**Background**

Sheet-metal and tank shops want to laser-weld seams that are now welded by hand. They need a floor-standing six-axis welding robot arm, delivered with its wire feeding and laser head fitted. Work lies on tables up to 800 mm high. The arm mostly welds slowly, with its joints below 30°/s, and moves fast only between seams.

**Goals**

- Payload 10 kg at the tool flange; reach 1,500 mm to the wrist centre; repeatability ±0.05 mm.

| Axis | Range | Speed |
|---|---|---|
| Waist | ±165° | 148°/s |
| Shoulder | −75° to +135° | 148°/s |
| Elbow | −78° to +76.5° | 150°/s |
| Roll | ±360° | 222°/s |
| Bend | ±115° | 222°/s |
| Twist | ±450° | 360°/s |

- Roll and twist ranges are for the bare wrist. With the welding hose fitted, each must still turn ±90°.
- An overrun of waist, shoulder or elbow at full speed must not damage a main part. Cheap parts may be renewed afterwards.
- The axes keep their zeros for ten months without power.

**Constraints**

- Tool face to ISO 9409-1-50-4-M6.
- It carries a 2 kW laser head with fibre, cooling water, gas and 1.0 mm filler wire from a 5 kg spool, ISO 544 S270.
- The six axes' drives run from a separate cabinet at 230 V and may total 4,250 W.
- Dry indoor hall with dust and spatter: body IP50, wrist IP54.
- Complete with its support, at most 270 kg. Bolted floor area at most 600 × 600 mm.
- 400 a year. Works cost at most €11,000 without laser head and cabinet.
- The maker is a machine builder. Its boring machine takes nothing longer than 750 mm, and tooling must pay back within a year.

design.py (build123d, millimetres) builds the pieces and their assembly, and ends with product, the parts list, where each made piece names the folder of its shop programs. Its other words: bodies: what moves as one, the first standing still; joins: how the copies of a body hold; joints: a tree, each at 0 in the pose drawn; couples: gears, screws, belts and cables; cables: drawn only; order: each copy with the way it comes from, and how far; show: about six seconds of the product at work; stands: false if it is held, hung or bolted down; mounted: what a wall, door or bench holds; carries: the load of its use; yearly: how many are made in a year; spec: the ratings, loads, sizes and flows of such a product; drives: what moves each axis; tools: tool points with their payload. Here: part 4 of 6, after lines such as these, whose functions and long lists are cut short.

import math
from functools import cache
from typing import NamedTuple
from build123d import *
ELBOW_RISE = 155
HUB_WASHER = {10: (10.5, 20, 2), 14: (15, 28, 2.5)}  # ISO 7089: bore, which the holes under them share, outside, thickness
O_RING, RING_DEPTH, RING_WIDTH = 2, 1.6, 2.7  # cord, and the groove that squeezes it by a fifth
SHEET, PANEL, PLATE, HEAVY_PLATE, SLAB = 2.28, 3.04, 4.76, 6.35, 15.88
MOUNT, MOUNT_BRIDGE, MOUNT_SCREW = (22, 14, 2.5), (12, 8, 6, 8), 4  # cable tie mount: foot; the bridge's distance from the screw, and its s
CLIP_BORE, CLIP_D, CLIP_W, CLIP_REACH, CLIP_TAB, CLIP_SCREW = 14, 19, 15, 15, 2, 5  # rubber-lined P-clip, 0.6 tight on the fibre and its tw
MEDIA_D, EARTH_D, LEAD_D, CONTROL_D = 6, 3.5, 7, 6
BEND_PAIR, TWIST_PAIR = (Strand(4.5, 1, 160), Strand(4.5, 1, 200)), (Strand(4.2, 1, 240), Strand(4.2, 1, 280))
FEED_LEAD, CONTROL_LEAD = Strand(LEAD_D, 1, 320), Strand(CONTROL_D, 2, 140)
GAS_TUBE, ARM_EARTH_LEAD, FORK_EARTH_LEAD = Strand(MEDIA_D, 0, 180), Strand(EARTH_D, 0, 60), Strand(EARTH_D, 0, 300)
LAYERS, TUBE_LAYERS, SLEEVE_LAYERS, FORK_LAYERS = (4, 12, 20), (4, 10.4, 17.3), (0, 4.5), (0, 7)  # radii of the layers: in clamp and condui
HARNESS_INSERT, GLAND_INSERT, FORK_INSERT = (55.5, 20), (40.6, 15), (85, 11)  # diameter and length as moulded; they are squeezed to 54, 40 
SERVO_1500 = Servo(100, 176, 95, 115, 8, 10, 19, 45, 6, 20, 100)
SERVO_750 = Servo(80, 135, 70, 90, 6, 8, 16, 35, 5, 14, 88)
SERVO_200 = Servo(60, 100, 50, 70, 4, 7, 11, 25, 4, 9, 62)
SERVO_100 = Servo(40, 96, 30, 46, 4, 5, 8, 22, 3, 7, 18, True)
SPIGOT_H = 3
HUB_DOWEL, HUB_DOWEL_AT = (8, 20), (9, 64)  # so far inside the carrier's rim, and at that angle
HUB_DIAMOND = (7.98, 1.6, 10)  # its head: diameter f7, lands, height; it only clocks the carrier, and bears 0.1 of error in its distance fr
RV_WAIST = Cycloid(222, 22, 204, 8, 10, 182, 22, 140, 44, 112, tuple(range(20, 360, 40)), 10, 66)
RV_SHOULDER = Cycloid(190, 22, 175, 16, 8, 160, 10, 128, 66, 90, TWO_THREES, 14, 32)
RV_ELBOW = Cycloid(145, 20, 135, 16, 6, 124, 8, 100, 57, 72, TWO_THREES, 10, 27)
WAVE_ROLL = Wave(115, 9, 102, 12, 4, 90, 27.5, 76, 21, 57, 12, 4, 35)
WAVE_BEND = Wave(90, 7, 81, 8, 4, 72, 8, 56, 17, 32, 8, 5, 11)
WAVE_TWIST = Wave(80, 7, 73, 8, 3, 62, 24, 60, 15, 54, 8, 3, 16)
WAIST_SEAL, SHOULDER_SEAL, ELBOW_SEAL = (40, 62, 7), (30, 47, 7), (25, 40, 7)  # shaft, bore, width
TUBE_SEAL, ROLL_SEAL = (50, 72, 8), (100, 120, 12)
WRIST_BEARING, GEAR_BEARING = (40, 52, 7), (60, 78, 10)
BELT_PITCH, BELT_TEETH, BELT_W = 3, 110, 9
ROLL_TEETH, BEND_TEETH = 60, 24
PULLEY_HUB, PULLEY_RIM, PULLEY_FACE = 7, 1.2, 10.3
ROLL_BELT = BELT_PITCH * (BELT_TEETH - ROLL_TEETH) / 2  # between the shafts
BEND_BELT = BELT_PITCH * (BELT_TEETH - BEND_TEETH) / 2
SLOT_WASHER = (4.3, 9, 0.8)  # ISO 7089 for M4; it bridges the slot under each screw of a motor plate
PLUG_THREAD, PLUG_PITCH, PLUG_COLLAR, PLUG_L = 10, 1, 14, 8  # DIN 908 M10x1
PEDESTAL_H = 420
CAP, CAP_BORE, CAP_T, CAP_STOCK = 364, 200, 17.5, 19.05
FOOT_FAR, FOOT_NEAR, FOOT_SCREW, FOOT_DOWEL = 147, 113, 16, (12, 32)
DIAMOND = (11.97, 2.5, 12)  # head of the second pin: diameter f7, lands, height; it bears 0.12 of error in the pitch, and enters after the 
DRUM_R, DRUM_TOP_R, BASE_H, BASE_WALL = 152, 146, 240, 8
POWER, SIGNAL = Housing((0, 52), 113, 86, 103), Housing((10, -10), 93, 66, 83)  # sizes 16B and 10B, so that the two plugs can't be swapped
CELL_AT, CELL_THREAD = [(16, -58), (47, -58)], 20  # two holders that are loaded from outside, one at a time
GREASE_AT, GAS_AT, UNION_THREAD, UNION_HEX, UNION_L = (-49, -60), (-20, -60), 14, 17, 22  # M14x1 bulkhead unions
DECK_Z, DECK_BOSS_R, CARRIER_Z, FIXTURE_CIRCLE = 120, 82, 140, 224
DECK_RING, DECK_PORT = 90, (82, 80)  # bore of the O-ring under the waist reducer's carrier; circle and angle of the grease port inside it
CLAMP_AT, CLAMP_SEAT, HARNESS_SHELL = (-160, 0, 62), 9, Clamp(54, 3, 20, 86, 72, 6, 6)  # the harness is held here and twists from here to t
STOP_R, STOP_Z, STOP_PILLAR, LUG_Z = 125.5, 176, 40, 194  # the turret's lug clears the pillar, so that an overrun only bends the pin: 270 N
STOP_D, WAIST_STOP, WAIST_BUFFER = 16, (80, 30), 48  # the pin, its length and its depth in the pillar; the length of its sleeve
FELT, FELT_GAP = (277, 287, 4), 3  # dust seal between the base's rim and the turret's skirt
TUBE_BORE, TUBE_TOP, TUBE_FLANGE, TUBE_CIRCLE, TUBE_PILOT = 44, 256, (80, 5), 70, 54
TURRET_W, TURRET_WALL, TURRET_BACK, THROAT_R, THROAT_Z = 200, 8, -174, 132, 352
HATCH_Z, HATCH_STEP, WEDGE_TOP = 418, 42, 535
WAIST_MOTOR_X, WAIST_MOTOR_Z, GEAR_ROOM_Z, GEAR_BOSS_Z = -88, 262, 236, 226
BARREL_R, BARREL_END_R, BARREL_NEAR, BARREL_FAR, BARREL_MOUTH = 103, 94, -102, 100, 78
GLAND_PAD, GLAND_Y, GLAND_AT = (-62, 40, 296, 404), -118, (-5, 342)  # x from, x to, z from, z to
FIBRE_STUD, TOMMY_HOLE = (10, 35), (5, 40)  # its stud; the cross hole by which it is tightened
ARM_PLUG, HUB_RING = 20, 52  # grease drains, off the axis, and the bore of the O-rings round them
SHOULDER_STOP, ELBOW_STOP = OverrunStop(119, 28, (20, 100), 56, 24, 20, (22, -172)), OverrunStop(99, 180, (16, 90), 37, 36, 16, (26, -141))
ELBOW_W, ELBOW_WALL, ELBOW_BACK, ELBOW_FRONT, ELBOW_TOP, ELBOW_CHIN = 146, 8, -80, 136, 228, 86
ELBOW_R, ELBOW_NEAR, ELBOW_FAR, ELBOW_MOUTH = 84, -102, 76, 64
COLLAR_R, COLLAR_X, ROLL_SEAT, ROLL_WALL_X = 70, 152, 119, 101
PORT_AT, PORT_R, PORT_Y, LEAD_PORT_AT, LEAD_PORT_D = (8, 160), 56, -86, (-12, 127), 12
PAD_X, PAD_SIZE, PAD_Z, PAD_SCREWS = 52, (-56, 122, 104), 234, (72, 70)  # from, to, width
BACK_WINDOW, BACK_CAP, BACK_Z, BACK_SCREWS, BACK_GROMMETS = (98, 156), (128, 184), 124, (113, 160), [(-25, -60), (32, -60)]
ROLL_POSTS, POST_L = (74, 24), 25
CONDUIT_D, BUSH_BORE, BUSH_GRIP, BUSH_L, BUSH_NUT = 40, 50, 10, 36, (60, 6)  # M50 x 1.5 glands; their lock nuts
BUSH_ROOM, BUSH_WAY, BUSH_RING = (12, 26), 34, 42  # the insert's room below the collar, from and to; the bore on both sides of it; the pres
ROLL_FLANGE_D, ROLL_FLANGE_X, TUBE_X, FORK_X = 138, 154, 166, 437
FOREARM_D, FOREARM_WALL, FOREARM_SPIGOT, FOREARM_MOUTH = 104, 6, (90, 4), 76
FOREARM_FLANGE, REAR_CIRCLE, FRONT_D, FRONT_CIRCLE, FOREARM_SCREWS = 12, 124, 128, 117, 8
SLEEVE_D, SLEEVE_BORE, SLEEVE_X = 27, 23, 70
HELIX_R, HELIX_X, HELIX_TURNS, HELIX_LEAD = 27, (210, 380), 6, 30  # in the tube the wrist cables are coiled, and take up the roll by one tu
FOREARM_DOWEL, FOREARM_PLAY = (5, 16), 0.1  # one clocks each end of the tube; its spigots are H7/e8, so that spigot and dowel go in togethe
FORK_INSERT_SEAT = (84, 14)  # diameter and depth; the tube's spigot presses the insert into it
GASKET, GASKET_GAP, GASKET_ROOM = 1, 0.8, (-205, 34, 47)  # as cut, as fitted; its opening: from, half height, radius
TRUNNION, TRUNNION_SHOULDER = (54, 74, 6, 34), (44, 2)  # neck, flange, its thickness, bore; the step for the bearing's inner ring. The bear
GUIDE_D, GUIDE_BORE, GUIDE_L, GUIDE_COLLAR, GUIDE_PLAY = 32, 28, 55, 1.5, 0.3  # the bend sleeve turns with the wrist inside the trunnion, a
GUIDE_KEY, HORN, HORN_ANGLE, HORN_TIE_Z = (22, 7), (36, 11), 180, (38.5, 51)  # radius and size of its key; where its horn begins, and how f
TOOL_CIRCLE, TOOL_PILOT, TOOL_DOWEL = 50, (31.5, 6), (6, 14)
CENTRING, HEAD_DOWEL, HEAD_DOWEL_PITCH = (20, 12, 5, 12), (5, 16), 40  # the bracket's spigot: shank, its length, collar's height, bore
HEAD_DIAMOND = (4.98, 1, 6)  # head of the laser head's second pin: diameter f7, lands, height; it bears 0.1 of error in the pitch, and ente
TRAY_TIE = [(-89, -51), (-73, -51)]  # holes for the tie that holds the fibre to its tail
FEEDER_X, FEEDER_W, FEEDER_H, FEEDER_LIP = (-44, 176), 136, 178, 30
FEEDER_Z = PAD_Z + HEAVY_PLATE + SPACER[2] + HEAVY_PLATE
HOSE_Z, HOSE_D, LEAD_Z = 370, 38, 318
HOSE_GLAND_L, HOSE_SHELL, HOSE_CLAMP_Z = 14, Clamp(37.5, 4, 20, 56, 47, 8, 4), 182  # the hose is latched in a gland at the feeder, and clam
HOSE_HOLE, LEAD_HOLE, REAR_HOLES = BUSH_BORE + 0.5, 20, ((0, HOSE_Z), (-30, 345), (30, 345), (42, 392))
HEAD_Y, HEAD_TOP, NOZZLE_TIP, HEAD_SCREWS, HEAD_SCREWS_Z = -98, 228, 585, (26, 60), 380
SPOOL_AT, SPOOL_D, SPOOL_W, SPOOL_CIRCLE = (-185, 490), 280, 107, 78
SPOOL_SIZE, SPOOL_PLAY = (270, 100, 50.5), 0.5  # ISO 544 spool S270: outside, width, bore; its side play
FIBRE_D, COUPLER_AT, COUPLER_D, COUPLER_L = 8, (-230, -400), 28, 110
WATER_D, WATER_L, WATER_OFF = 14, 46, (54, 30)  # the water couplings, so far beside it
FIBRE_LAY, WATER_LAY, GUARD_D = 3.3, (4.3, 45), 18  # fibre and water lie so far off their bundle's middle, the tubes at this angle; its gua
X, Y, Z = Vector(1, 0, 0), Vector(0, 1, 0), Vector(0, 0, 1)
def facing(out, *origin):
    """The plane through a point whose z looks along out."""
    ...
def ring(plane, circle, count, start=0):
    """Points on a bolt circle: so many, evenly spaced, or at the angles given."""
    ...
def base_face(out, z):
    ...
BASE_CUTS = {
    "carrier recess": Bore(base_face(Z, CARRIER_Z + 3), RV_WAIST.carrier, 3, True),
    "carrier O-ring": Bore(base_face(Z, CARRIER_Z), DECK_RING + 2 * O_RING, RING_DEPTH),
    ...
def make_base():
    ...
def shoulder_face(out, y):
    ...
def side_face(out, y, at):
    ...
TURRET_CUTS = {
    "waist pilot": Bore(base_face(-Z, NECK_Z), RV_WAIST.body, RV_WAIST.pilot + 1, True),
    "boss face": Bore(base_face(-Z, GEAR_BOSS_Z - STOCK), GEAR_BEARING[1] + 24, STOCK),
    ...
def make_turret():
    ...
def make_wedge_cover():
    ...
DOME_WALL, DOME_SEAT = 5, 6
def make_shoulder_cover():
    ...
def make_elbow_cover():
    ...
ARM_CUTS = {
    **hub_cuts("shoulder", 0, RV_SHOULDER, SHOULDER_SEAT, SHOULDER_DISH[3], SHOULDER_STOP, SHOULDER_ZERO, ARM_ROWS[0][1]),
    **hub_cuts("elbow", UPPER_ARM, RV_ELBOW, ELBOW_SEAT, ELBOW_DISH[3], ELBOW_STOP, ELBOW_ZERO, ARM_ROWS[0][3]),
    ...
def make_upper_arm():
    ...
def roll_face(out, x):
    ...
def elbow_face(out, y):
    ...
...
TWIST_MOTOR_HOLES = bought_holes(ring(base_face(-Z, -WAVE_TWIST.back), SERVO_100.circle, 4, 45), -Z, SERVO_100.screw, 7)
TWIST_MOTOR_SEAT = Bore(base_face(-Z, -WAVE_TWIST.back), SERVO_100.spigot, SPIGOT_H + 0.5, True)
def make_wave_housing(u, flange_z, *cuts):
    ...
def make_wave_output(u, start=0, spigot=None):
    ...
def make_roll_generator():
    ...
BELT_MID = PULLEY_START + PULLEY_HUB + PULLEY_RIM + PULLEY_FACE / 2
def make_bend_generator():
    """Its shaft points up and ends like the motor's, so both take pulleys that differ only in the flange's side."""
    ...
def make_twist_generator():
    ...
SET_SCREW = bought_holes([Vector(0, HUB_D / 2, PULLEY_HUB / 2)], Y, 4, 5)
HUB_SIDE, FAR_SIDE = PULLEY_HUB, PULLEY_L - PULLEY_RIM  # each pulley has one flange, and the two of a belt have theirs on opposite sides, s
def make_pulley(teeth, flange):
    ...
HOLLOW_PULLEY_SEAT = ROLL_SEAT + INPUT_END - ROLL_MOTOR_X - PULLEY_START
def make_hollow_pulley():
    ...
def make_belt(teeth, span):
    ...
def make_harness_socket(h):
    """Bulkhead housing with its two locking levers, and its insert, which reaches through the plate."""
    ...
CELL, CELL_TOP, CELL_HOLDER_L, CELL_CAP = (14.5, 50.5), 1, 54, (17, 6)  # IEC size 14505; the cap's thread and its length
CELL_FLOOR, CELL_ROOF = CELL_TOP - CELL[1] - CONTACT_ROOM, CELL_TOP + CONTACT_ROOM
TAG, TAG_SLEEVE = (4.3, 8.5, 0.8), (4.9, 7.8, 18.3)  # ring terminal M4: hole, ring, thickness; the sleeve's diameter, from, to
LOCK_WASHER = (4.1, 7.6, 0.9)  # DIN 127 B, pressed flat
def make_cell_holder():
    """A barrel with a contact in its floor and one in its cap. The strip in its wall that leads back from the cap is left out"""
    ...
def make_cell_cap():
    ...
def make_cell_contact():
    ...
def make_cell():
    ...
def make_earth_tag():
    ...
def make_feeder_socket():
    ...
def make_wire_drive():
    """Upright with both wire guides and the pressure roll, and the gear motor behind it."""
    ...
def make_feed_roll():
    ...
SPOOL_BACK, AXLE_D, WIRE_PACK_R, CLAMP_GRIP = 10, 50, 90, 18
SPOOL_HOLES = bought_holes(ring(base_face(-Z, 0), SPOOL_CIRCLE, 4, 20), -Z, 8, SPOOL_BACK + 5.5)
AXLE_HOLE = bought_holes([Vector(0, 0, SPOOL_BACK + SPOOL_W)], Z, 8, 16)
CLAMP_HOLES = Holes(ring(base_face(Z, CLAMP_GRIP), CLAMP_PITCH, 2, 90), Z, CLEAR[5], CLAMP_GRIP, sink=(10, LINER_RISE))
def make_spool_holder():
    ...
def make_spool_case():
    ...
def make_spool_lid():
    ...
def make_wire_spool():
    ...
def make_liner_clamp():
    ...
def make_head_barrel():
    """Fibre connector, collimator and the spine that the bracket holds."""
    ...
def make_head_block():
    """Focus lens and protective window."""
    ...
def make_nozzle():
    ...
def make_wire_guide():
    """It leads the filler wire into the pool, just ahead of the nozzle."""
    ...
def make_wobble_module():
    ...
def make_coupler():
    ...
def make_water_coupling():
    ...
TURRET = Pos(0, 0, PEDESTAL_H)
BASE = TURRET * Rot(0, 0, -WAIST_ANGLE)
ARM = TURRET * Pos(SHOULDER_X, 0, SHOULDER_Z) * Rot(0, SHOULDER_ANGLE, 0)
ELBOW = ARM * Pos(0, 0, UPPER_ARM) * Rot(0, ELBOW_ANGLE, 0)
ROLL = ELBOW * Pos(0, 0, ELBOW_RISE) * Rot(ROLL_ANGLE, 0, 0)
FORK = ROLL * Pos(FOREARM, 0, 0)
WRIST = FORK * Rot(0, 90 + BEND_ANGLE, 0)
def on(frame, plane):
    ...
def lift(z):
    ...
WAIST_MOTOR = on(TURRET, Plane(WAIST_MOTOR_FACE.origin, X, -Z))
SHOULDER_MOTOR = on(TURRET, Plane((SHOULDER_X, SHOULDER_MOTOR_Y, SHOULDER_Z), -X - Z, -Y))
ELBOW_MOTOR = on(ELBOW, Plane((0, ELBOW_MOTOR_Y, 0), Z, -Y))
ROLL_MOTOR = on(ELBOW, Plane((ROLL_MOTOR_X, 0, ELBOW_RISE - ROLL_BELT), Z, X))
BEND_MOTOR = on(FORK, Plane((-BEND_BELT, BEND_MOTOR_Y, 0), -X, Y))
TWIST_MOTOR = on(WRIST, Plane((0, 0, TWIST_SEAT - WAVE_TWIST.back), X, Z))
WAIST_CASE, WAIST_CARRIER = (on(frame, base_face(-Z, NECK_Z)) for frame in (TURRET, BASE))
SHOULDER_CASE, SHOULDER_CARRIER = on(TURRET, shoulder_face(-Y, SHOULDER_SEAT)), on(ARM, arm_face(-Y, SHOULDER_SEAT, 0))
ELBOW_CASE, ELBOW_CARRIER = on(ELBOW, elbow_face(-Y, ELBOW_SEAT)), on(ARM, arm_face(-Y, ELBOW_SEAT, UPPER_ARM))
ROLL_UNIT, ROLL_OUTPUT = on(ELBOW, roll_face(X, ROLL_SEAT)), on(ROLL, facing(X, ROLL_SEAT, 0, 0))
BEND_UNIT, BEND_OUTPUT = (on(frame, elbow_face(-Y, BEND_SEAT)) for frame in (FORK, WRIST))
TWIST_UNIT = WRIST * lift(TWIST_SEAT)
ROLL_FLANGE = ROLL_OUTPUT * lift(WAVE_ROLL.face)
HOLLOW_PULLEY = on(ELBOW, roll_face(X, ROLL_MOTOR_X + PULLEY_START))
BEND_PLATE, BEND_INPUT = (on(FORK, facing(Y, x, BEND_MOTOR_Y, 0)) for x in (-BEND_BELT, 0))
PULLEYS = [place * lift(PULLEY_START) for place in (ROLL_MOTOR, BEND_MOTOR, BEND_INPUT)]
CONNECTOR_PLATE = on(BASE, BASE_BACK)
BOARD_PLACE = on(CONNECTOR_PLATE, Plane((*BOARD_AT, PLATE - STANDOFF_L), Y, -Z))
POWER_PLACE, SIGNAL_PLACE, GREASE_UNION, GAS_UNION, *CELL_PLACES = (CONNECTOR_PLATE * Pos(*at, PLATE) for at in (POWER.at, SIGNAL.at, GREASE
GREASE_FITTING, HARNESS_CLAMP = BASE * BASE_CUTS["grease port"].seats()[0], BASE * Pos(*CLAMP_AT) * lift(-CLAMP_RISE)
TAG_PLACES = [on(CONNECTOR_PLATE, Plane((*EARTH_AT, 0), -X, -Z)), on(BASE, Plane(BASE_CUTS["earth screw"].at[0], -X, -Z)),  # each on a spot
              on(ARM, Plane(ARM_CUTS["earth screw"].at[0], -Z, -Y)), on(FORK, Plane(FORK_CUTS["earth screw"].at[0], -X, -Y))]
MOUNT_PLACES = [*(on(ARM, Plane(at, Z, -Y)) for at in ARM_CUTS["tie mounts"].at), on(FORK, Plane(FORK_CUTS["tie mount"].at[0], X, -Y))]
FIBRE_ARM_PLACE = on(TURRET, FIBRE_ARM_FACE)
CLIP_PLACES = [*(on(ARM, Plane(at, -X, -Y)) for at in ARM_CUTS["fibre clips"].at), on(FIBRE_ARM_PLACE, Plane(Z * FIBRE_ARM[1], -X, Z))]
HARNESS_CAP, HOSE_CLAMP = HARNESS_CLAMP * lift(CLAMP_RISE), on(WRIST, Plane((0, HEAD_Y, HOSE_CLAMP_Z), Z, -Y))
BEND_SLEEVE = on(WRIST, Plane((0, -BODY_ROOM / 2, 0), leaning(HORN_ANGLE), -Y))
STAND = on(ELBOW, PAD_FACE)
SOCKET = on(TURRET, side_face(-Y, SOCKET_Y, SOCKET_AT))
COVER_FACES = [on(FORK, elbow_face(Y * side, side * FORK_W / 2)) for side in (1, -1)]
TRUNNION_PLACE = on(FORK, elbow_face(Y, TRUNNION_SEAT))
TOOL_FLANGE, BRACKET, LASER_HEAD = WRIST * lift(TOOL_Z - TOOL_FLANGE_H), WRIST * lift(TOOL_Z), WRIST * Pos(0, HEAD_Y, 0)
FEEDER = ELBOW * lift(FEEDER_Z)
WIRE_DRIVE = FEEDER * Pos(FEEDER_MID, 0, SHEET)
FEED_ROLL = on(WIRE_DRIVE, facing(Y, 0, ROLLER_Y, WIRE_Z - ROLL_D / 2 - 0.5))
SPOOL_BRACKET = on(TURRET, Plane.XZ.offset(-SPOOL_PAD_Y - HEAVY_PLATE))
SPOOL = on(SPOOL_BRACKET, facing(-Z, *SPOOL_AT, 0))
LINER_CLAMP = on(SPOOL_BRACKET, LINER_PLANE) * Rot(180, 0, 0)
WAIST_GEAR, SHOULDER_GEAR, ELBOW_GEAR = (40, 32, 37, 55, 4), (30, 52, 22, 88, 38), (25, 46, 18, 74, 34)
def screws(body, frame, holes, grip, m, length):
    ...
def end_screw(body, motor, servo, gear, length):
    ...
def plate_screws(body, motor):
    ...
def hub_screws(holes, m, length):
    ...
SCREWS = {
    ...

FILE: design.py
    "Shoulder reducer screw": screws("turret", TURRET, TURRET_CUTS["shoulder reducer"], RV_SHOULDER.thick, 8, 35),
    "Shoulder motor screw": screws("turret", TURRET, TURRET_CUTS["shoulder motor"], SERVO_1500.flange, 8, 20),
    "Shoulder gear screw": end_screw("shoulder rotor", SHOULDER_MOTOR, SERVO_1500, SHOULDER_GEAR, 50),
    "Shoulder cover screw": screws("turret", TURRET, TURRET_CUTS["shoulder cover"], DOME_SEAT, 5, 14),
    "Feeder socket screw": screws("turret", TURRET, TURRET_CUTS["socket screws"], 6, 4, 12),
    "Spool bracket screw": screws("turret", TURRET, TURRET_CUTS["spool bracket"], HEAVY_PLATE, 8, 20),
    "Spool holder screw": screws("turret", SPOOL, SPOOL_HOLES, HEAVY_PLATE, 8, 20),
    "Spool lid screw": screws("turret", SPOOL, AXLE_HOLE, 3, 8, 16),
    "Liner clamp screw": screws("turret", LINER_CLAMP, CLAMP_HOLES, 0, 5, 25),
    "Turret clip screw": screws("turret", FIBRE_ARM_PLACE, FIBRE_ARM_CUTS["clip"], CLIP_TAB, CLIP_SCREW, 12),
    "Shoulder hub screw": hub_screws(ARM_CUTS["shoulder screws"], 14, 45),
    "Elbow hub screw": hub_screws(ARM_CUTS["elbow screws"], 10, 40),
    "Arm mount screw": screws("upper arm", ARM, ARM_CUTS["tie mounts"], MOUNT[2], MOUNT_SCREW, 12),
    "Arm clip screw": screws("upper arm", ARM, ARM_CUTS["fibre clips"], CLIP_TAB, CLIP_SCREW, 10),
    "Elbow reducer screw": screws("elbow", ELBOW, ELBOW_CUTS["reducer"], RV_ELBOW.thick, 6, 35),
    "Elbow motor screw": screws("elbow", ELBOW, ELBOW_CUTS["motor"], SERVO_750.flange, 6, 20),
    "Elbow gear screw": end_screw("elbow rotor", ELBOW_MOTOR, SERVO_750, ELBOW_GEAR, 45),
    "Elbow cover screw": screws("elbow", ELBOW, ELBOW_CUTS["cover"], DOME_SEAT, 5, 14),
    "Roll reducer screw": screws("elbow", ELBOW, ELBOW_CUTS["roll reducer"], WAVE_ROLL.thick, 4, 20),
    "Hollow pulley screw": screws("roll input", ROLL_UNIT, ROLL_INPUT_HOLES, HOLLOW_PULLEY_SEAT - PULLEY_HUB, 3, 16),
    "Roll motor screw": plate_screws("elbow", ROLL_MOTOR),
    "Roll plate screw": screws("elbow", ROLL_UNIT, ROLL_POST_HOLES, POST_L + PLATE + SLOT_WASHER[2], 4, 12),
    "Back cover screw": screws("elbow", ELBOW, ELBOW_CUTS["back cap"], PANEL, 4, 10),
    "Stand foot screw": screws("elbow", ELBOW, ELBOW_CUTS["stand foot"], HEAVY_PLATE, 5, 16),
    "Feeder stand screw": screws("elbow", ELBOW, ELBOW_CUTS["pad"], FEEDER_Z + SHEET - PAD_Z, 6, 50),
    "Wire drive screw": screws("elbow", FEEDER, top_holes(DRIVE_POINTS, SHEET + 4, 5), 0, 5, 12),
    "Roll flange screw": screws("forearm", ROLL_FLANGE, ROLL_FLANGE_CUTS["output screws"], 0, 4, 16),
    "Forearm rear screw": screws("forearm", ROLL_FLANGE, ROLL_FLANGE_CUTS["tube screws"], FOREARM_FLANGE, 5, 20),
    "Forearm front screw": screws("forearm", FORK, FORK_CUTS["tube screws"], FOREARM_FLANGE, 5, 25),
    "Bend reducer screw": screws("forearm", FORK, FORK_CUTS["reducer"], WAVE_BEND.thick, 4, 16),
    "Trunnion screw": screws("forearm", FORK, FORK_CUTS["trunnion"], TRUNNION[2], 4, 16),
    "Bend motor screw": plate_screws("forearm", BEND_MOTOR),
    "Bend plate screw": screws("forearm", FORK, FORK_CUTS["motor plate"], PLATE + SLOT_WASHER[2], 4, 12),
    "Fork mount screw": screws("forearm", FORK, FORK_CUTS["tie mount"], MOUNT[2], MOUNT_SCREW, 12),
    "Far cover screw": screws("forearm", FORK, FORK_CUTS["far cover"], 3 + GASKET_GAP, 4, 10),
    "Near cover screw": screws("forearm", FORK, FORK_CUTS["near cover"], 3 + GASKET_GAP, 4, 10),
    "Bend output screw": screws("wrist", WRIST, BODY_CUTS["output screws"], 0, WAVE_BEND.out_screw, 12),
    "Twist reducer screw": screws("wrist", WRIST, BODY_CUTS["reducer"], WAVE_TWIST.thick, 3, 16),
    "Twist motor screw": screws("wrist", TWIST_UNIT, TWIST_MOTOR_HOLES, SERVO_100.flange, 4, 10),
    "Tool flange screw": screws("tool", TOOL_FLANGE, TOOL_FLANGE_CUTS["output screws"], 0, 3, 12),
    "Head bracket screw": screws("tool", BRACKET, BRACKET_CUTS["tool screws"], 0, 6, 25),
    "Laser head screw": screws("tool", BRACKET, BRACKET_CUTS["head screws"], 0, 5, 25),
    "Hose clamp screw": screws("tool", BRACKET, BRACKET_CUTS["hose clamp"], SADDLE_H + HOSE_SHELL.ear, HOSE_SHELL.screw, 45),
}


class Pins(NamedTuple):
    """ISO 2338 pins, each pressed into its host."""
    body: str
    size: tuple
    places: list
    hosts: list


def pins(body, size, deep, *sets):
    seats = [(frame * seat, f"{host}-1") for host, frame, holes in sets for seat in holes.seats(-deep)]
    return Pins(body, size, *map(list, zip(*seats)))


def dowels(body, size, *sets):
    return pins(body, size, size[1] / 2, *sets)


def diamond_place(frame, at, toward, out):
    """A diamond pin is pressed in with its lands square to the line that leads to the other fit."""
    return on(frame, Plane(at, toward - at, out))


def round_and_diamond(frame, holes):
    """Of two dowel holes, the one for the round pin, and the place of the diamond pin in the other."""
    round_at, diamond_at = holes.at
    return holes._replace(at=[round_at]), diamond_place(frame, diamond_at, round_at, holes.out)


ARM_STOPS = {"Shoulder": SHOULDER_STOP, "Elbow": ELBOW_STOP}
SHOULDER_BUFFER, ELBOW_BUFFER = (ARM * ARM_CUTS[f"{name.lower()} stop pin"].seats(stop.lever - 2)[0] for name, stop in ARM_STOPS.items())
ROUND_HOLE, DIAMOND_PIN = round_and_diamond(BASE * lift(-CAP_T), CAP_CUTS["foot dowels"])
HEAD_ROUND_HOLE, HEAD_DIAMOND_PIN = round_and_diamond(BRACKET, BRACKET_CUTS["head dowels"])
HUB_PINS = [diamond_place(ARM, ARM_CUTS[f"{name} dowel"].at[0], ARM_CUTS[f"{name} O-ring"].face.origin, Y) for name in ("shoulder", "elbow")]

PINS = {
    "Foot dowel": dowels("base", FOOT_DOWEL, ("Pedestal cap", BASE * lift(-CAP_T), ROUND_HOLE)),
    "Waist stop pin": pins("base", (STOP_D, WAIST_STOP[0]), WAIST_STOP[1], ("Base", BASE, BASE_CUTS["stop pin"])),
    **{f"{name} stop pin": pins("upper arm", stop.pin, stop.seat, ("Upper arm", ARM, ARM_CUTS[f"{name.lower()} stop pin"])) for name, stop in ARM_STOPS.items()},
    "Forearm dowel": dowels("forearm", FOREARM_DOWEL, ("Roll flange", ROLL_FLANGE, ROLL_FLANGE_CUTS["tube dowel"]), ("Wrist fork", FORK, FORK_CUTS["tube dowel"])),
    "Tool dowel": dowels("tool", TOOL_DOWEL, ("Tool flange", TOOL_FLANGE, TOOL_FLANGE_CUTS["dowel"])),
    "Head dowel": dowels("tool", HEAD_DOWEL, ("Head bracket", BRACKET, HEAD_ROUND_HOLE)),
}
HOOD_SEATS = [on(FEEDER, facing(Y * math.copysign(1, p.Y), *p)) for p in HOOD_POINTS]
CLINCH_SEATS = [seat * lift(-2 * SHEET) * Rot(180, 0, 0) for seat in HOOD_SEATS]
PLUG_SEATS = [frame * seat for frame, holes in ((TURRET, TURRET_CUTS["grease plug"]), (TURRET, TURRET_CUTS["shoulder plug"]), (ARM, ARM_CUTS["shoulder plug"]), (ARM, ARM_CUTS["elbow plug"]),
                                                (ELBOW, ELBOW_CUTS["plug"])) for seat in holes.seats()]
HUB_RING_SEATS = [on(ARM, ARM_CUTS[f"{name} O-ring"].face.offset(-RING_DEPTH / 2)) for name in ("shoulder", "elbow")]
LEAD_PORT = on(ELBOW, side_face(-Y, PORT_Y, LEAD_PORT_AT))
HOSE_SEAT = on(ELBOW, facing(X, FEEDER_X[1], 0, HOSE_Z))
GROMMET_SEATS = [on(ELBOW, facing(X, FEEDER_X[1], 0, LEAD_Z))] + [on(ELBOW, facing(-X, FEEDER_X[0], y, z)) for y, z in REAR_HOLES]
BACK_COVER = on(ELBOW, ELBOW_BACK_FACE)
LEAD_GROMMET, TUBE_GROMMET = (BACK_COVER * Pos(*at, PANEL) for at in BACK_GROMMETS)


def fitted(name):
    s = SCREWS[name]
    return [place * make_cap_screw(s.m, s.length) for place in s.places]


def slot_washers(name):
    return [place * lift(-SLOT_WASHER[2]) * make_washer(*SLOT_WASHER) for place in SCREWS[name].places]


def pressed(name):
    return [place * make_dowel(*PINS[name].size) for place in PINS[name].places]


def rv_bearings(case, u):
    return [case * lift(z) for z in rv_sizes(u)[2:]]


def rv_discs(carrier, u):
    return [carrier * lift(RV_BEARING_W - u.pilot + k * rv_disc_width(u)) * Rot(0, 0, 180 * k) for k in range(2)]


# ======== Cable ways

class Stop(NamedTuple):
    body: str
    at: Vector
    way: Vector = None


def route(body, frame, *points):
    """Points of a cable's way in a link's frame: (x, y, z), or (x, y, z, direction) where it is guided."""
    def world(p):
        return (frame * Pos(p)).position

    return [Stop(body, world(p[:3]), (world(p[3]) - frame.position).normalized() if len(p) > 3 else None) for p in points]


def steered(stops):
    """Where nothing guides it, a cable follows the arc through its neighbours."""
    def free(k):
        a, b = stops[k].at - stops[k - 1].at, stops[k + 1].at - stops[k].at
        return (a * (b.length / a.length) + b * (a.length / b.length)).normalized()

    return [s._replace(way=free(k)) if s.way is None else s for k, s in enumerate(stops)]


def beside(stops, start, radius, angle):
    """A strand of a bundle: so far off its middle, at that angle from the direction start."""
    strand, side = [], start
    for s in stops:
        side = (side - s.way * side.dot(s.way)).normalized()
        strand.append(s._replace(at=s.at + side.rotate(Axis((0, 0, 0), s.way), angle) * radius))
    return strand


def helix():
    """The coil in the forearm tube; its first and last half turn are drawn out toward the axis."""
    end = 360 * HELIX_TURNS

    def point(a):
        off_end = min(a, end - a)
        r = HELIX_R * math.sin(math.pi / 2 * min(1, (off_end + 60) / 180))
        x = HELIX_X[0] + (HELIX_X[1] - HELIX_X[0]) * a / end + math.copysign(HELIX_LEAD * max(0, 1 - off_end / 180) ** 2, a - end / 2)
        return tuple(X * x + Y.rotate(Axis.X, a) * r)

    return [point(a) for a in range(0, end + 1, 60)]


def back_cover_way(k):
    return ELBOW_BACK, BACK_GROMMETS[k][0], BACK_Z - BACK_GROMMETS[k][1], -X


CONDUIT = steered(
    route("turret", TURRET, (GLAND_AT[0], GLAND_Y + BUSH_GRIP, GLAND_AT[1], -Y), (GLAND_AT[0], GLAND_Y - 4, GLAND_AT[1], -Y), (10, -188, 339), (44, -250, 317), (101, -285, 296), (151, -277, 306))
    + route("upper arm", ARM, (45, -234, -97), (14, -214, 0), (3, -201, 62), (0, -178, 122), (0, -154, 200), (0, -150, 300, Z), (0, -146, 430), (0, -156, 500), (-1, -178, 553), (-22, -219, 590))
    + route("upper arm", ELBOW, (-68, -243, -27), (-91, -247, 33)) + route("elbow", ELBOW, (-86, -243, 101), (-50, -226, 151), (-9, -180, 167), (PORT_AT[0], PORT_Y - 4, PORT_AT[1], Y), (PORT_AT[0], PORT_Y + BUSH_GRIP, PORT_AT[1], Y)))
WAIST_WAY = (route("base", BASE, *((CLAMP_AT[0] + side * 10, *CLAMP_AT[1:], X) for side in (-1, 1)), (-68, 0, 48, X), (0, 0, DECK_Z - 6, Z)) + route("turret", TURRET, (0, 0, WAIST_MOTOR_Z, Z)))
TRUNK = WAIST_WAY + route("turret", TURRET, (GLAND_AT[0], GLAND_Y + BUSH_L, GLAND_AT[1], -Y)) + CONDUIT[1:-1] + route("elbow", ELBOW, (PORT_AT[0], PORT_Y + BUSH_L, PORT_AT[1], Y))
ROLL_WAY = steered(
    route("elbow", ELBOW, (SLEEVE_X - 12, 0, ELBOW_RISE, X))
    + route("forearm", ROLL, (SLEEVE_X + SLEEVE_L + SLEEVE_COLLAR[1], 0, 0, X), *helix(), *((FORK_X + x, 0, 0, X) for x in (FOREARM_SPIGOT[1] - 1, FORK_INSERT_SEAT[1]))))
HOSE = steered(
    route("elbow", ELBOW, (FEEDER_X[1] - HOSE_GLAND_L, 0, HOSE_Z, X), (FEEDER_X[1] + 12, 0, HOSE_Z, X), (262, -1, 370), (444, -11, 358), (580, -20, 367), (668, -46, 356), (725, -80, 318))
    + route("forearm", FORK, (77, -95, 110), (65, -119, 27)) + route("tool", WRIST, (-24, -110, 73), *((0, HEAD_Y, HOSE_CLAMP_Z + side * HOSE_SHELL.long / 2, Z) for side in (-1, 1)), (0, HEAD_Y, HEAD_TOP, Z)))
HOSE_LEAD, CONDUIT_LEAD = beside(HOSE, -Y, (HOSE_D + LEAD_D) / 2, -25), beside(CONDUIT, -X, (CONDUIT_D + LEAD_D) / 2, -50)


def through_clip(body, k):
    return route(body, CLIP_PLACES[k], *((CLIP_REACH, side * CLIP_W / 2, CLIP_D / 2, -Y) for side in (1, -1)))


# The bundle of fibre and water tubes. Its free lengths, 620 over the shoulder and 590 over the elbow, keep its bends to about 100 mm radius at the ends of both ranges.
AT_TRAY, ON_HOSE = route("elbow", ELBOW, (-81, -75, FEEDER_Z - HEAVY_PLATE / 2, (1, 5, 8.6)), (262, -3, 399, (12, 0, -5)))
DROP = through_clip("turret", 2)[0].at
BUNDLE = steered(
    route("base", Location(), (*COUPLER_AT, COUPLER_D / 2, X), (-70, -500, 12), (-10, -850, 12), (200, -1040, 12), (420, -880, 12), (340, -640, 14), (205, -440, 150))
    + route("turret", Location(), (DROP.X + 6, DROP.Y - 10, 440)) + through_clip("turret", 2)
    + route("turret", TURRET, (192, -376, 388)) + route("upper arm", ARM, (46, -268, 21), (-28, -210, 155)) + through_clip("upper arm", 0) + through_clip("upper arm", 1)
    + route("upper arm", ARM, (-19, -215, 518), (-78, -218, 589)) + route("upper arm", ELBOW, (-136, -206, 39)) + route("elbow", ELBOW, (-113, -163, 170)) + [AT_TRAY]
    + route("elbow", ELBOW, (-83, -42, 382), (-37, -25, 474), (46, -13, 511), (147, -4, 486)) + [ON_HOSE] + HOSE[3:])
FIBRE, WATER = beside(BUNDLE, Y, FIBRE_LAY, 180), [beside(BUNDLE, Y, WATER_LAY[0], side * WATER_LAY[1]) for side in (-1, 1)]
COUPLINGS = [(COUPLER_AT[0], COUPLER_AT[1] + off, WATER_D / 2) for off in WATER_OFF]


def clocked(stops, k, centre):
    """An insert's place, turned so that its holes meet the strands where they pass that stop."""
    return Plane(centre, beside(stops, Y, 1, 0)[k].at - stops[k].at, stops[k].way).location


def blanked(strand):
    """The outer mouth of a strand's hole in the elbow's insert."""
    return on(GLAND_INSERTS[1] * Rot(0, 0, strand.angle), facing(-Z, LAYERS[strand.layer], 0, -GLAND_INSERT[1] / 2))


BUSH_SEATS = [on(TURRET, side_face(-Y, GLAND_Y, GLAND_AT)), on(ELBOW, side_face(-Y, PORT_Y, PORT_AT))]
GLAND_INSERTS = [clocked(TRUNK, k, (seat * lift(-sum(BUSH_ROOM) / 2)).position) for k, seat in zip((len(WAIST_WAY), -1), BUSH_SEATS)]
FORK_INSERT_PLACE = clocked(ROLL_WAY, -1, (ROLL * Pos(FORK_X + FORK_INSERT_SEAT[1] - FORK_INSERT[1] / 2, 0, 0)).position)
BUSH_NUTS = [seat * lift(-wall - BUSH_NUT[1]) for seat, wall in zip(BUSH_SEATS, (-GLAND_Y - (TURRET_W / 2 - 2 - TURRET_WALL), -PORT_Y - (ELBOW_W / 2 - ELBOW_WALL)))]


def loop(body, plane, d):
    """A cable tie, drawn as a closed cable"""
    return [Stop(body, p, plane.z_dir.cross(p - plane.origin).normalized()) for p in ring(plane, d, (180, 240, 300, 0, 60, 120, 180))]


def tie(hose, lead):
    """Round a hose and the lead beside it."""
    side = lead.at - hose.at
    return loop(hose.body, Plane(hose.at + side.normalized() * LEAD_D / 3, side, hose.way), 2 * side.length)


def tray_tie():
    """Round the guard sleeve, down through one hole of the tray's tail and up through the other."""
    (x0, y), (x1, _) = TRAY_TIE
    over, under, middle = FEEDER_Z + 4, FEEDER_Z - HEAVY_PLATE - 4, FEEDER_Z - HEAVY_PLATE / 2
    return route("elbow", ELBOW, (x0, y, middle, Z), (x0 - 1, y - 8, over), (x0 - 3, y - 21, over), ((x0 + x1) / 2, y - 32, over), (x1 + 3, y - 21, over), (x1 + 1, y - 8, over),
                 (x1, y, middle, -Z), ((x0 + x1) / 2, y, under), (x0, y, middle, Z))


def horn_tie():
    """Through both holes of the horn, and round the two leads that lie on it."""
    (low, high), inside, outside = HORN_TIE_Z, GUIDE_BORE / 2 - 1.5, GUIDE_D / 2 + TWIST_PAIR[0].d + 1
    start = (GUIDE_D / 2 - 1, 0, low, X)
    return route("wrist", BEND_SLEEVE, start, (outside, 0, low + 4, Z), (outside, 0, high - 4, Z), (start[0], 0, high, -X), (inside, 0, high - 2.5, -Z), (inside, 0, low + 2.5, -Z), start)


def anchor(body, mount, bundle):
    """Through a tie mount's bridge and round the bundle that lies on it."""
    low, high = MOUNT[2] + 1, MOUNT_BRIDGE[3] + bundle + 1
    return loop(body, Plane(on(mount, facing(X, MOUNT_BRIDGE[0], 0, (low + high) / 2))), high - low)


if __name__ == "__main__":
    standoff, post, clinch_nut, fork_cover, fork_gasket = make_standoff(), make_post(), make_clinch_nut(), make_fork_cover(), make_fork_gasket()
    union, earth_tag, hub_ring, deck_plug, tie_mount = make_union(), make_earth_tag(), make_o_ring(HUB_RING), make_deck_plug(), make_tie_mount()
    shoulder_washer, elbow_washer = (make_washer(*HUB_WASHER[unit.out_screw]) for unit in (RV_SHOULDER, RV_ELBOW))
    set_screw, hood_screw, grease_plug = make_socket_plug(4, 4, 0, 0, 2), make_socket_plug(4, 8, 7.6, 2.2, 2.5), make_socket_plug(PLUG_THREAD, PLUG_L, PLUG_COLLAR, 3, 5)
    conduit_bush, grommet = make_conduit_bush(), make_bush(LEAD_HOLE - 5, LEAD_HOLE, LEAD_HOLE + 5, SHEET, 2.5)
    assembly = Compound(children=[
        BASE * lift(-PEDESTAL_H) * make_pedestal_sole(),  # Pedestal sole-1
        BASE * lift(SLAB - PEDESTAL_H) * make_pedestal_column(),  # Pedestal column-1
        BASE * lift(-CAP_T) * make_pedestal_cap(),  # Pedestal cap-1
        BASE * make_base(),  # Base-1
        BASE * Pos(-STOP_R, 0, STOP_Z) * make_buffer(STOP_D, WAIST_BUFFER),  # Waist buffer-1
        BASE * lift(BASE_H) * make_washer(*FELT),  # Waist dust seal-1
        *[BASE * seat * deck_plug for seat in BASE_CUTS["fixture"].seats()],  # Deck plug
        GREASE_FITTING * make_grease_fitting(),  # Grease fitting-1
        HARNESS_CLAMP * make_harness_clamp(),  # Harness clamp-1
        HARNESS_CAP * make_clamp_cap(HARNESS_SHELL),  # Harness cap-1
        on(BASE, facing(X, *CLAMP_AT)) * make_harness_insert(),  # Harness insert-1
        BASE * lift(DECK_Z) * make_cable_tube(),  # Cable tube-1
        CONNECTOR_PLATE * make_connector_plate(),  # Connector plate-1
        POWER_PLACE * make_harness_socket(POWER),  # Power socket-1
        SIGNAL_PLACE * make_harness_socket(SIGNAL),  # Signal socket-1
        *[place * union for place in (GREASE_UNION, GAS_UNION)],  # Bulkhead union
        *[place * lift(-PLATE - NUT_H) * make_panel_nut(UNION_THREAD, UNION_HEX) for place in (GREASE_UNION, GAS_UNION)],  # Union nut
        GREASE_UNION * lift(13) * make_union_plug(),  # Union plug-1
        *[place * earth_tag for place in TAG_PLACES],  # Earth tag
        *[place * lift(TAG[2]) * make_washer(*LOCK_WASHER) for place in TAG_PLACES],  # Lock washer
        *[place * tie_mount for place in MOUNT_PLACES],  # Tie mount
        *[place * make_fibre_clip() for place in CLIP_PLACES],  # Fibre clip
        BASE * lift(CARRIER_Z - RING_DEPTH / 2) * make_o_ring(DECK_RING),  # Deck O-ring-1
        BASE * lift(DECK_Z + RING_DEPTH / 2) * make_o_ring(TUBE_PILOT),  # Tube O-ring-1
        *[on(CONNECTOR_PLATE, facing(-Z, *p)) * standoff for p in CONNECTOR_PLATE_CUTS["standoffs"].at],  # Board standoff
        BOARD_PLACE * make_battery_board(),  # Battery board-1
        *[place * make_cell_holder() for place in CELL_PLACES],  # Cell holder
        *[place * lift(-PLATE - NUT_H) * make_panel_nut(CELL_THREAD, 24) for place in CELL_PLACES],  # Cell holder nut
        *[place * lift(CELL_TOP) * make_cell() for place in CELL_PLACES],  # Backup cell
        *[place * lift(3) * make_cell_cap() for place in CELL_PLACES],  # Cell cap
        *[place * seat * make_cell_contact() for seat in (lift(CELL_FLOOR), lift(CELL_ROOF) * Rot(180, 0, 0)) for place in CELL_PLACES],  # Cell contact
        TURRET * make_turret(),  # Turret-1
        TURRET * lift(HATCH_Z) * make_wedge_cover(),  # Wedge cover-1
        on(TURRET, shoulder_face(Y, BARREL_FAR)) * make_shoulder_cover(),  # Shoulder cover-1
        SOCKET * make_feeder_socket(),  # Feeder socket-1
        FIBRE_ARM_PLACE * make_fibre_arm(),  # Fibre arm-1
        FIBRE_ARM_PLACE * lift(2 * FIBRE_STUD[0]) * make_socket_plug(*FIBRE_STUD, 0, 0, 5),  # Fibre arm stud-1
        on(TURRET, base_face(-Z, GEAR_BOSS_Z + GEAR_BEARING[2] + TUBE_SEAL[2] + 1)) * make_lip_seal(*TUBE_SEAL),  # Tube seal-1
        ARM * make_upper_arm(),  # Upper arm-1
        *[place * hub_ring for place in HUB_RING_SEATS],  # Hub O-ring
        SHOULDER_BUFFER * make_buffer(SHOULDER_STOP.pin[0], SHOULDER_STOP.buffer),  # Shoulder buffer-1
        ELBOW_BUFFER * make_buffer(ELBOW_STOP.pin[0], ELBOW_STOP.buffer),  # Elbow buffer-1
        *[ARM * seat * shoulder_washer for seat in ARM_CUTS["shoulder screws"].seats()],  # Shoulder hub washer
        *[ARM * seat * elbow_washer for seat in ARM_CUTS["elbow screws"].seats()],  # Elbow hub washer
        ELBOW * make_elbow_housing(),  # Elbow housing-1
        on(ELBOW, elbow_face(Y, ELBOW_FAR)) * make_elbow_cover(),  # Elbow cover-1
        BACK_COVER * make_back_cover(),  # Back cover-1
        LEAD_GROMMET * make_sealing_grommet(LEAD_D),  # Lead grommet-1
        TUBE_GROMMET * make_sealing_grommet(MEDIA_D),  # Tube grommet-1
        LEAD_PORT * make_bush(LEAD_D, LEAD_PORT_D + 0.8, LEAD_PORT_D + 4, 12),  # Lead bush-1
        on(ELBOW, roll_face(-X, COLLAR_X)) * make_lip_seal(*ROLL_SEAL),  # Roll seal-1
        ROLL_FLANGE * make_roll_flange(),  # Roll flange-1
        on(ROLL_FLANGE, base_face(-Z, ROLL_WEB)) * make_roll_sleeve(),  # Roll sleeve-1
        on(ROLL, facing(X, TUBE_X, 0, 0)) * make_forearm_tube(),  # Forearm tube-1
        FORK * make_wrist_fork(),  # Wrist fork-1
        FORK_INSERT_PLACE * make_fork_insert(),  # Fork insert-1
        *[place * lift((GASKET_GAP - GASKET) / 2) * fork_gasket for place in COVER_FACES],  # Fork gasket
        *[place * lift(GASKET_GAP) * fork_cover for place in COVER_FACES],  # Fork cover
        TRUNNION_PLACE * make_trunnion(),  # Trunnion-1
        BEND_SLEEVE * make_bend_sleeve(),  # Bend sleeve-1
        TRUNNION_PLACE * lift(TRUNNION_NECK + TRUNNION_FLOAT) * make_inner_ring(*WRIST_BEARING),  # Wrist bearing inner ring-1
        TRUNNION_PLACE * lift(TRUNNION_NECK + TRUNNION_FLOAT) * make_outer_ring(*WRIST_BEARING),  # Wrist bearing outer ring-1
        WRIST * make_wrist_body(),  # Wrist body-1
        TOOL_FLANGE * make_tool_flange(),  # Tool flange-1
        WAIST_CASE * make_rv_case(RV_WAIST),  # Waist reducer case-1
        WAIST_CASE * lift(-RV_WAIST.pilot / 2) * make_pilot_ring(RV_WAIST),  # Waist reducer O-ring-1
        *[place * make_rv_bearing(RV_WAIST) for place in rv_bearings(WAIST_CASE, RV_WAIST)],  # Waist reducer bearing
        WAIST_CARRIER * make_rv_carrier(RV_WAIST, *GEAR_SEATS),  # Waist reducer carrier-1
        *[place * make_rv_disc(RV_WAIST) for place in rv_discs(WAIST_CARRIER, RV_WAIST)],  # Waist reducer disc

        WAIST_MOTOR * make_input_gear(SERVO_1500, *WAIST_GEAR),  # Waist input gear-1
        WAIST_MOTOR * lift(SPIGOT_H + 2) * make_lip_seal(*WAIST_SEAL),  # Waist seal-1
        SHOULDER_CASE * make_rv_case(RV_SHOULDER),  # Shoulder reducer case-1
        SHOULDER_CASE * lift(-RV_SHOULDER.pilot / 2) * make_pilot_ring(RV_SHOULDER),  # Shoulder reducer O-ring-1
        *[place * make_rv_bearing(RV_SHOULDER) for place in rv_bearings(SHOULDER_CASE, RV_SHOULDER)],  # Shoulder reducer bearing
        SHOULDER_CARRIER * make_rv_carrier(RV_SHOULDER, rv_dowel(RV_SHOULDER)),  # Shoulder reducer carrier-1
        *[place * make_rv_disc(RV_SHOULDER) for place in rv_discs(SHOULDER_CARRIER, RV_SHOULDER)],  # Shoulder reducer disc
        SHOULDER_MOTOR * make_input_gear(SERVO_1500, *SHOULDER_GEAR),  # Shoulder input gear-1
        SHOULDER_MOTOR * lift(SPIGOT_H + 2) * make_lip_seal(*SHOULDER_SEAL),  # Shoulder seal-1
        ELBOW_CASE * make_rv_case(RV_ELBOW),  # Elbow reducer case-1
        ELBOW_CASE * lift(-RV_ELBOW.pilot / 2) * make_pilot_ring(RV_ELBOW),  # Elbow reducer O-ring-1
        *[place * make_rv_bearing(RV_ELBOW) for place in rv_bearings(ELBOW_CASE, RV_ELBOW)],  # Elbow reducer bearing
        ELBOW_CARRIER * make_rv_carrier(RV_ELBOW, rv_dowel(RV_ELBOW)),  # Elbow reducer carrier-1
        *[place * make_rv_disc(RV_ELBOW) for place in rv_discs(ELBOW_CARRIER, RV_ELBOW)],  # Elbow reducer disc
        ELBOW_MOTOR * make_input_gear(SERVO_750, *ELBOW_GEAR),  # Elbow input gear-1
        ELBOW_MOTOR * lift(SPIGOT_H + 2) * make_lip_seal(*ELBOW_SEAL),  # Elbow seal-1
        TURRET * lift(CENTRE_GEAR_Z) * make_centre_gear(),  # Waist centre gear-1
        *[TURRET * lift(z) * make_inner_ring(*GEAR_BEARING) for z in GEAR_BEARINGS_Z],  # Gear bearing inner ring
        *[TURRET * lift(z) * make_outer_ring(*GEAR_BEARING) for z in GEAR_BEARINGS_Z],  # Gear bearing outer ring
        ROLL_UNIT * make_wave_housing(WAVE_ROLL, 0, ROLL_POST_HOLES),  # Roll reducer housing-1
        ROLL_OUTPUT * make_wave_output(WAVE_ROLL),  # Roll reducer output-1
        ROLL_UNIT * make_roll_generator(),  # Roll wave generator-1
        BEND_UNIT * make_wave_housing(WAVE_BEND, -WAVE_BEND.thick),  # Bend reducer housing-1
        BEND_OUTPUT * make_wave_output(WAVE_BEND),  # Bend reducer output-1
        BEND_INPUT * make_bend_generator(),  # Bend wave generator-1
        TWIST_UNIT * make_wave_housing(WAVE_TWIST, 0, TWIST_MOTOR_HOLES, TWIST_MOTOR_SEAT),  # Twist reducer housing-1
        TWIST_UNIT * make_wave_output(WAVE_TWIST, 22.5, TWIST_SPIGOT),  # Twist reducer output-1
        TWIST_MOTOR * make_twist_generator(),  # Twist wave generator-1
        *[place * make_servo_frame(SERVO_1500) for place in (WAIST_MOTOR, SHOULDER_MOTOR)],  # Servo 1500 W frame
        *[place * make_servo_stator(SERVO_1500) for place in (WAIST_MOTOR, SHOULDER_MOTOR)],  # Servo 1500 W stator
        *[place * make_servo_rotor(SERVO_1500) for place in (WAIST_MOTOR, SHOULDER_MOTOR)],  # Servo 1500 W rotor
        *[place * make_servo_brake(SERVO_1500) for place in (WAIST_MOTOR, SHOULDER_MOTOR)],  # Servo 1500 W brake
        *[place * make_servo_encoder(SERVO_1500) for place in (WAIST_MOTOR, SHOULDER_MOTOR)],  # Servo 1500 W encoder
        ELBOW_MOTOR * make_servo_frame(SERVO_750),  # Servo 750 W frame-1
        ELBOW_MOTOR * make_servo_stator(SERVO_750),  # Servo 750 W stator-1
        ELBOW_MOTOR * make_servo_rotor(SERVO_750),  # Servo 750 W rotor-1
        ELBOW_MOTOR * make_servo_brake(SERVO_750),  # Servo 750 W brake-1
        ELBOW_MOTOR * make_servo_encoder(SERVO_750),  # Servo 750 W encoder-1
        *[place * make_servo_frame(SERVO_200) for place in (ROLL_MOTOR, BEND_MOTOR)],  # Servo 200 W frame
        *[place * make_servo_stator(SERVO_200) for place in (ROLL_MOTOR, BEND_MOTOR)],  # Servo 200 W stator
        *[place * make_servo_rotor(SERVO_200) for place in (ROLL_MOTOR, BEND_MOTOR)],  # Servo 200 W rotor
        *[place * make_servo_brake(SERVO_200) for place in (ROLL_MOTOR, BEND_MOTOR)],  # Servo 200 W brake
        *[place * make_servo_encoder(SERVO_200) for place in (ROLL_MOTOR, BEND_MOTOR)],  # Servo 200 W encoder
        TWIST_MOTOR * make_servo_frame(SERVO_100),  # Servo 100 W frame-1
        TWIST_MOTOR * make_servo_stator(SERVO_100),  # Servo 100 W stator-1
        TWIST_MOTOR * make_servo_rotor(SERVO_100),  # Servo 100 W rotor-1
        TWIST_MOTOR * make_servo_brake(SERVO_100),  # Servo 100 W brake-1
        TWIST_MOTOR * make_servo_encoder(SERVO_100),  # Servo 100 W encoder-1
        ROLL_MOTOR * make_roll_motor_plate(),  # Roll motor plate-1
        *[ROLL_UNIT * seat * post for seat in ROLL_POST_HOLES.seats()],  # Motor post
        BEND_PLATE * make_bend_motor_plate(),  # Bend motor plate-1
        *slot_washers("Roll plate screw"),  # Roll plate washer
        *slot_washers("Bend plate screw"),  # Bend plate washer
        HOLLOW_PULLEY * make_hollow_pulley(),  # Hollow pulley-1
        PULLEYS[0] * make_pulley(ROLL_TEETH, HUB_SIDE),  # Roll pulley-1
        PULLEYS[1] * make_pulley(BEND_TEETH, FAR_SIDE),  # Bend motor pulley-1
        PULLEYS[2] * make_pulley(BEND_TEETH, HUB_SIDE),  # Bend pulley-1
        *[place * SET_SCREW.seats(-0.5)[0] * set_screw for place in PULLEYS],  # Set screw
        ROLL_MOTOR * lift(BELT_MID) * make_belt(ROLL_TEETH, ROLL_BELT),  # Roll belt-1
        BEND_PLATE * lift(BELT_MID) * make_belt(BEND_TEETH, BEND_BELT),  # Bend belt-1
        *[place * grease_plug for place in PLUG_SEATS],  # Grease plug
        *[place * conduit_bush for place in BUSH_SEATS],  # Conduit bush
        *[place * make_panel_nut(BUSH_BORE, *BUSH_NUT) for place in (*BUSH_NUTS, HOSE_SEAT * lift(-SHEET - BUSH_NUT[1]))],  # Conduit nut
        *[place * make_gland_insert() for place in GLAND_INSERTS],  # Gland insert
        *[on(place, base_face(-Z, -BUSH_L)) * make_pressure_ring() for place in BUSH_SEATS],  # Pressure ring
        blanked(FEED_LEAD) * make_blanking_pin(FEED_LEAD.d),  # Large blanking pin-1
        blanked(ARM_EARTH_LEAD) * make_blanking_pin(ARM_EARTH_LEAD.d),  # Small blanking pin-1
        STAND * make_stand_foot(),  # Stand foot-1
        STAND * lift(HEAVY_PLATE) * make_feeder_stand(),  # Feeder stand-1
        FEEDER * lift(-HEAVY_PLATE) * make_feeder_tray(),  # Feeder tray-1
        FEEDER * make_feeder_chassis(),  # Feeder chassis-1
        FEEDER * make_feeder_hood(),  # Feeder hood-1
        *[place * clinch_nut for place in CLINCH_SEATS],  # Clinch nut
        *[place * hood_screw for place in HOOD_SEATS],  # Hood screw
        HOSE_SEAT * make_gland(HOSE_D, HOSE_GLAND_L),  # Hose gland-1
        *[place * grommet for place in GROMMET_SEATS],  # Grommet
        WIRE_DRIVE * make_wire_drive(),  # Wire drive-1
        FEED_ROLL * make_feed_roll(),  # Feed roll-1
        SPOOL_BRACKET * make_spool_bracket(),  # Spool bracket-1
        SPOOL * make_spool_holder(),  # Spool holder-1
        SPOOL * make_spool_case(),  # Spool case-1
        SPOOL * lift(SPOOL_BACK + SPOOL_W - SPOOL_SIZE[1] - SPOOL_PLAY) * make_wire_spool(),  # Wire spool-1
        SPOOL * lift(SPOOL_BACK + SPOOL_W) * make_spool_lid(),  # Spool lid-1
        LINER_CLAMP * make_liner_clamp(),  # Liner clamp-1
        BRACKET * make_centring_spigot(),  # Centring spigot-1
        BRACKET * make_head_bracket(),  # Head bracket-1
        HOSE_CLAMP * make_hose_saddle(),  # Hose saddle-1
        HOSE_CLAMP * make_hose_cap(),  # Hose cap-1
        LASER_HEAD * make_head_barrel(),  # Laser head barrel-1
        LASER_HEAD * make_head_block(),  # Laser head block-1
        LASER_HEAD * make_nozzle(),  # Laser nozzle-1
        LASER_HEAD * make_wire_guide(),  # Wire guide-1
        LASER_HEAD * make_wobble_module(),  # Wobble module-1
        facing(-X, *COUPLER_AT, COUPLER_D / 2).location * make_coupler(),  # Fibre coupler-1
        *[facing(-X, *at).location * make_water_coupling() for at in COUPLINGS],  # Water coupling
        *pressed("Foot dowel"),  # Foot dowel
        DIAMOND_PIN * make_diamond_pin(FOOT_DOWEL, DIAMOND),  # Diamond pin-1
        *pressed("Waist stop pin"),  # Waist stop pin
        *pressed("Shoulder stop pin"),  # Shoulder stop pin
        *pressed("Elbow stop pin"),  # Elbow stop pin
        *[place * make_diamond_pin(HUB_DOWEL, HUB_DIAMOND) for place in HUB_PINS],  # Hub dowel
        *pressed("Forearm dowel"),  # Forearm dowel
        *pressed("Tool dowel"),  # Tool dowel
        *pressed("Head dowel"),  # Head dowel
        HEAD_DIAMOND_PIN * make_diamond_pin(HEAD_DOWEL, HEAD_DIAMOND),  # Head diamond pin-1
        *fitted("Foot bolt"),  # Foot bolt
        *fitted("Carrier screw"),  # Carrier screw
        *fitted("Cable tube screw"),  # Cable tube screw
        *fitted("Connector plate screw"),  # Connector plate screw
        *fitted("Harness socket screw"),  # Harness socket screw
        *fitted("Plate earth screw"),  # Plate earth screw
        *fitted("Base earth screw"),  # Base earth screw
        *fitted("Arm earth screw"),  # Arm earth screw
        *fitted("Fork earth screw"),  # Fork earth screw
        *fitted("Board screw"),  # Board screw
        *fitted("Harness clamp screw"),  # Harness clamp screw
        *fitted("Harness cap screw"),  # Harness cap screw
        *fitted("Waist reducer screw"),  # Waist reducer screw
        *fitted("Waist motor screw"),  # Waist motor screw
        *fitted("Waist pinion screw"),  # Waist pinion screw
        *fitted("Wedge cover screw"),  # Wedge cover screw
        *fitted("Shoulder reducer screw"),  # Shoulder reducer screw
        *fitted("Shoulder motor screw"),  # Shoulder motor screw
        *fitted("Shoulder gear screw"),  # Shoulder gear screw
        *fitted("Shoulder cover screw"),  # Shoulder cover screw
        *fitted("Feeder socket screw"),  # Feeder socket screw
        *fitted("Spool bracket screw"),  # Spool bracket screw
        *fitted("Spool holder screw"),  # Spool holder screw
        *fitted("Spool lid screw"),  # Spool lid screw
        *fitted("Liner clamp screw"),  # Liner clamp screw
        *fitted("Turret clip screw"),  # Turret clip screw
        *fitted("Shoulder hub screw"),  # Shoulder hub screw
        *fitted("Elbow hub screw"),  # Elbow hub screw
        *fitted("Arm mount screw"),  # Arm mount screw
        *fitted("Arm clip screw"),  # Arm clip screw
        *fitted("Elbow reducer screw"),  # Elbow reducer screw
        *fitted("Elbow motor screw"),  # Elbow motor screw
        *fitted("Elbow gear screw"),  # Elbow gear screw
        *fitted("Elbow cover screw"),  # Elbow cover screw
        *fitted("Roll reducer screw"),  # Roll reducer screw
        *fitted("Hollow pulley screw"),  # Hollow pulley screw
        *fitted("Roll motor screw"),  # Roll motor screw
        *fitted("Roll plate screw"),  # Roll plate screw
        *fitted("Back cover screw"),  # Back cover screw
        *fitted("Stand foot screw"),  # Stand foot screw
        *fitted("Feeder stand screw"),  # Feeder stand screw
        *fitted("Wire drive screw"),  # Wire drive screw
        *fitted("Roll flange screw"),  # Roll flange screw
        *fitted("Forearm rear screw"),  # Forearm rear screw
        *fitted("Forearm front screw"),  # Forearm front screw
        *fitted("Bend reducer screw"),  # Bend reducer screw
        *fitted("Trunnion screw"),  # Trunnion screw
        *fitted("Bend motor screw"),  # Bend motor screw
        *fitted("Bend plate screw"),  # Bend plate screw
        *fitted("Fork mount screw"),  # Fork mount screw
        *fitted("Far cover screw"),  # Far cover screw
        *fitted("Near cover screw"),  # Near cover screw
        *fitted("Bend output screw"),  # Bend output screw
        *fitted("Twist reducer screw"),  # Twist reducer screw
        *fitted("Twist motor screw"),  # Twist motor screw
        *fitted("Tool flange screw"),  # Tool flange screw
        *fitted("Head bracket screw"),  # Head bracket screw
        *fitted("Laser head screw"),  # Laser head screw
        *fitted("Hose clamp screw"),  # Hose clamp screw
    ])

# ======== The product

GREEN = "#b2dc8a paint"


def made(name, material, finish):
    return {name: {"folder": name.lower().replace(" ", "_"), "material": material, "finish": finish}}


def bought(name, sold_as, material, finish, grams, *holes, **more):
    threads = [thread for h in holes for thread in h.threads()]
    return {name: {"bought": sold_as, "material": material, "finish": finish, "grams": grams, **({"threads": threads} if threads else {}), **more}}


def stud(d, pitch, length):
    return {"male": True, "d": d, "pitch": pitch, "from": [0, 0, 0], "to": [0, 0, -length]}


def nut_piece(name, d, pitch, flats, high, material, finish, grams):
    return bought(name, f"panel nut M{d}x{pitch}, {flats} across flats", material, finish, grams, threads=[{**stud(d, pitch, -high), "male": False}])


def servo_pieces(watts, s, torque, grams):
    sold = f"AC servo motor {watts} W, {s.frame} frame, {torque} N m at 3000 rpm, 5000 rpm at most, with 24 V brake and 17 bit absolute encoder"
    name = f"Servo {watts} W"
    return (bought(f"{name} frame", sold, "aluminium", "black paint", round(0.23 * grams)) | bought(f"{name} stator", sold, "copper", "copper", round(0.23 * grams))
            | bought(f"{name} rotor", sold, "steel", "bright steel", round(0.22 * grams), *[shaft_thread(s)] * (s.shaft > 12))
            | bought(f"{name} brake", sold, "steel", "black paint", round(0.29 * grams)) | bought(f"{name} encoder", sold, "aluminium", "#a02020 plastic", round(0.03 * grams)))


def rv_name(size, ratio, torque, slow, peak):
    return f"cycloidal reducer {size}, {ratio} to 1, {torque} N m at 15 rpm, {slow} at 5 rpm, {peak} accelerating"


def rv_pieces(joint, u, sold, grams):
    name = f"{joint} reducer"
    return (bought(f"{name} case", sold, "alloy steel", "grey steel", round(0.33 * grams)) | bought(f"{name} carrier", sold, "alloy steel", "bright steel", round(0.33 * grams), rv_threads(u))
            | bought(f"{name} bearing", sold, "bearing steel", "ground steel", round(0.04 * grams)) | bought(f"{name} disc", sold, "bearing steel", "blackened steel", round(0.115 * grams))
            | bought(f"{name} O-ring", sold, "rubber NBR", "black rubber", 2) | bought(f"{joint} input gear", sold, "alloy steel", "bright steel", round(0.025 * grams)))


def wave_pieces(joint, sold, grams, housing, output, generator):
    return (bought(f"{joint} reducer housing", sold, "alloy steel", "grey steel", grams[0], *housing) | bought(f"{joint} reducer output", sold, "bearing steel", "bright steel", grams[1], output)
            | bought(f"{joint} wave generator", sold, "alloy steel", "bright steel", grams[2], *generator))


def seal_piece(name, sizes, grams):
    return bought(name, "rotary shaft seal {} x {} x {}, type A, nbr".format(*sizes), "rubber NBR", "black rubber", grams)


def bearing_pieces(name, number, sizes, grams):
    sold = "deep groove ball bearing {}, {} x {} x {}".format(number, *sizes)
    return bought(f"{name} inner ring", sold, "bearing steel", "ground steel", round(0.55 * grams)) | bought(f"{name} outer ring", sold, "bearing steel", "ground steel", round(0.45 * grams))


def diamond_piece(name, dowel, head, grams):
    return bought(name, f"diamond locating pin, hardened, head {dowel[0]} f7 x {head[2]}, shank {dowel[0]} m6 x {dowel[1] // 2}", "steel", "ground steel", grams)


def pulley_piece(name, teeth, flange, bore, grams, *holes):
    return bought(name, f"timing pulley HTD 3M, {teeth} teeth, 9 mm belt, one flange {flange} the hub, {bore}", "aluminium 6061", "aluminium", grams, *holes)


SHOULDER_RATIO, ELBOW_RATIO = 153, 121
WAIST_RV = rv_name("size 50, hollow", 121, 490, 681, 1225)
BELT = f"timing belt round-tooth 3 mm, 9 wide, endless, {BELT_PITCH * BELT_TEETH} long, {BELT_TEETH} teeth"
LASER, FEED_UNIT, HOLDER = "laser welding head 2 kW with wobble module and QBH fibre socket", "wire feed unit with worm gear motor 24 V 40 W", "wire spool holder with friction brake, brass inserts and clear case"
CELL_UNIT = "front-loading panel holder for one 14505 cell, with screw cap, spring contacts and plug leads"
PIPE_CLAMP, CONDUIT_CLAMP = "two-screw pipe clamp 54 mm with M8 boss", "two-part strain relief clamp for 38 mm corrugated conduit"
GLAND = "conduit gland M50x1.5, long thread, for 40 mm corrugated conduit, with pressure ring for a sealing insert"
PLATED = ("hub", "cover", "Forearm", "Spool", "earth")  # these screws are zinc flake coated, the others blackened
PIECES = [
    *(made(name, "mild steel S235", "#1c2230 paint") for name in ("Pedestal sole", "Pedestal column", "Pedestal cap")),
    *(made(name, "ductile iron", GREEN) for name in ("Base", "Turret")),
    # The foundry delivers these heat-treated to T6 (solution 540 C, quenched, aged at 155 C), a step that is left out here
    *(made(name, "aluminium A356", GREEN) for name in ("Wedge cover", "Shoulder cover", "Upper arm", "Elbow housing", "Elbow cover", "Forearm tube", "Wrist fork", "Fork cover", "Wrist body")),
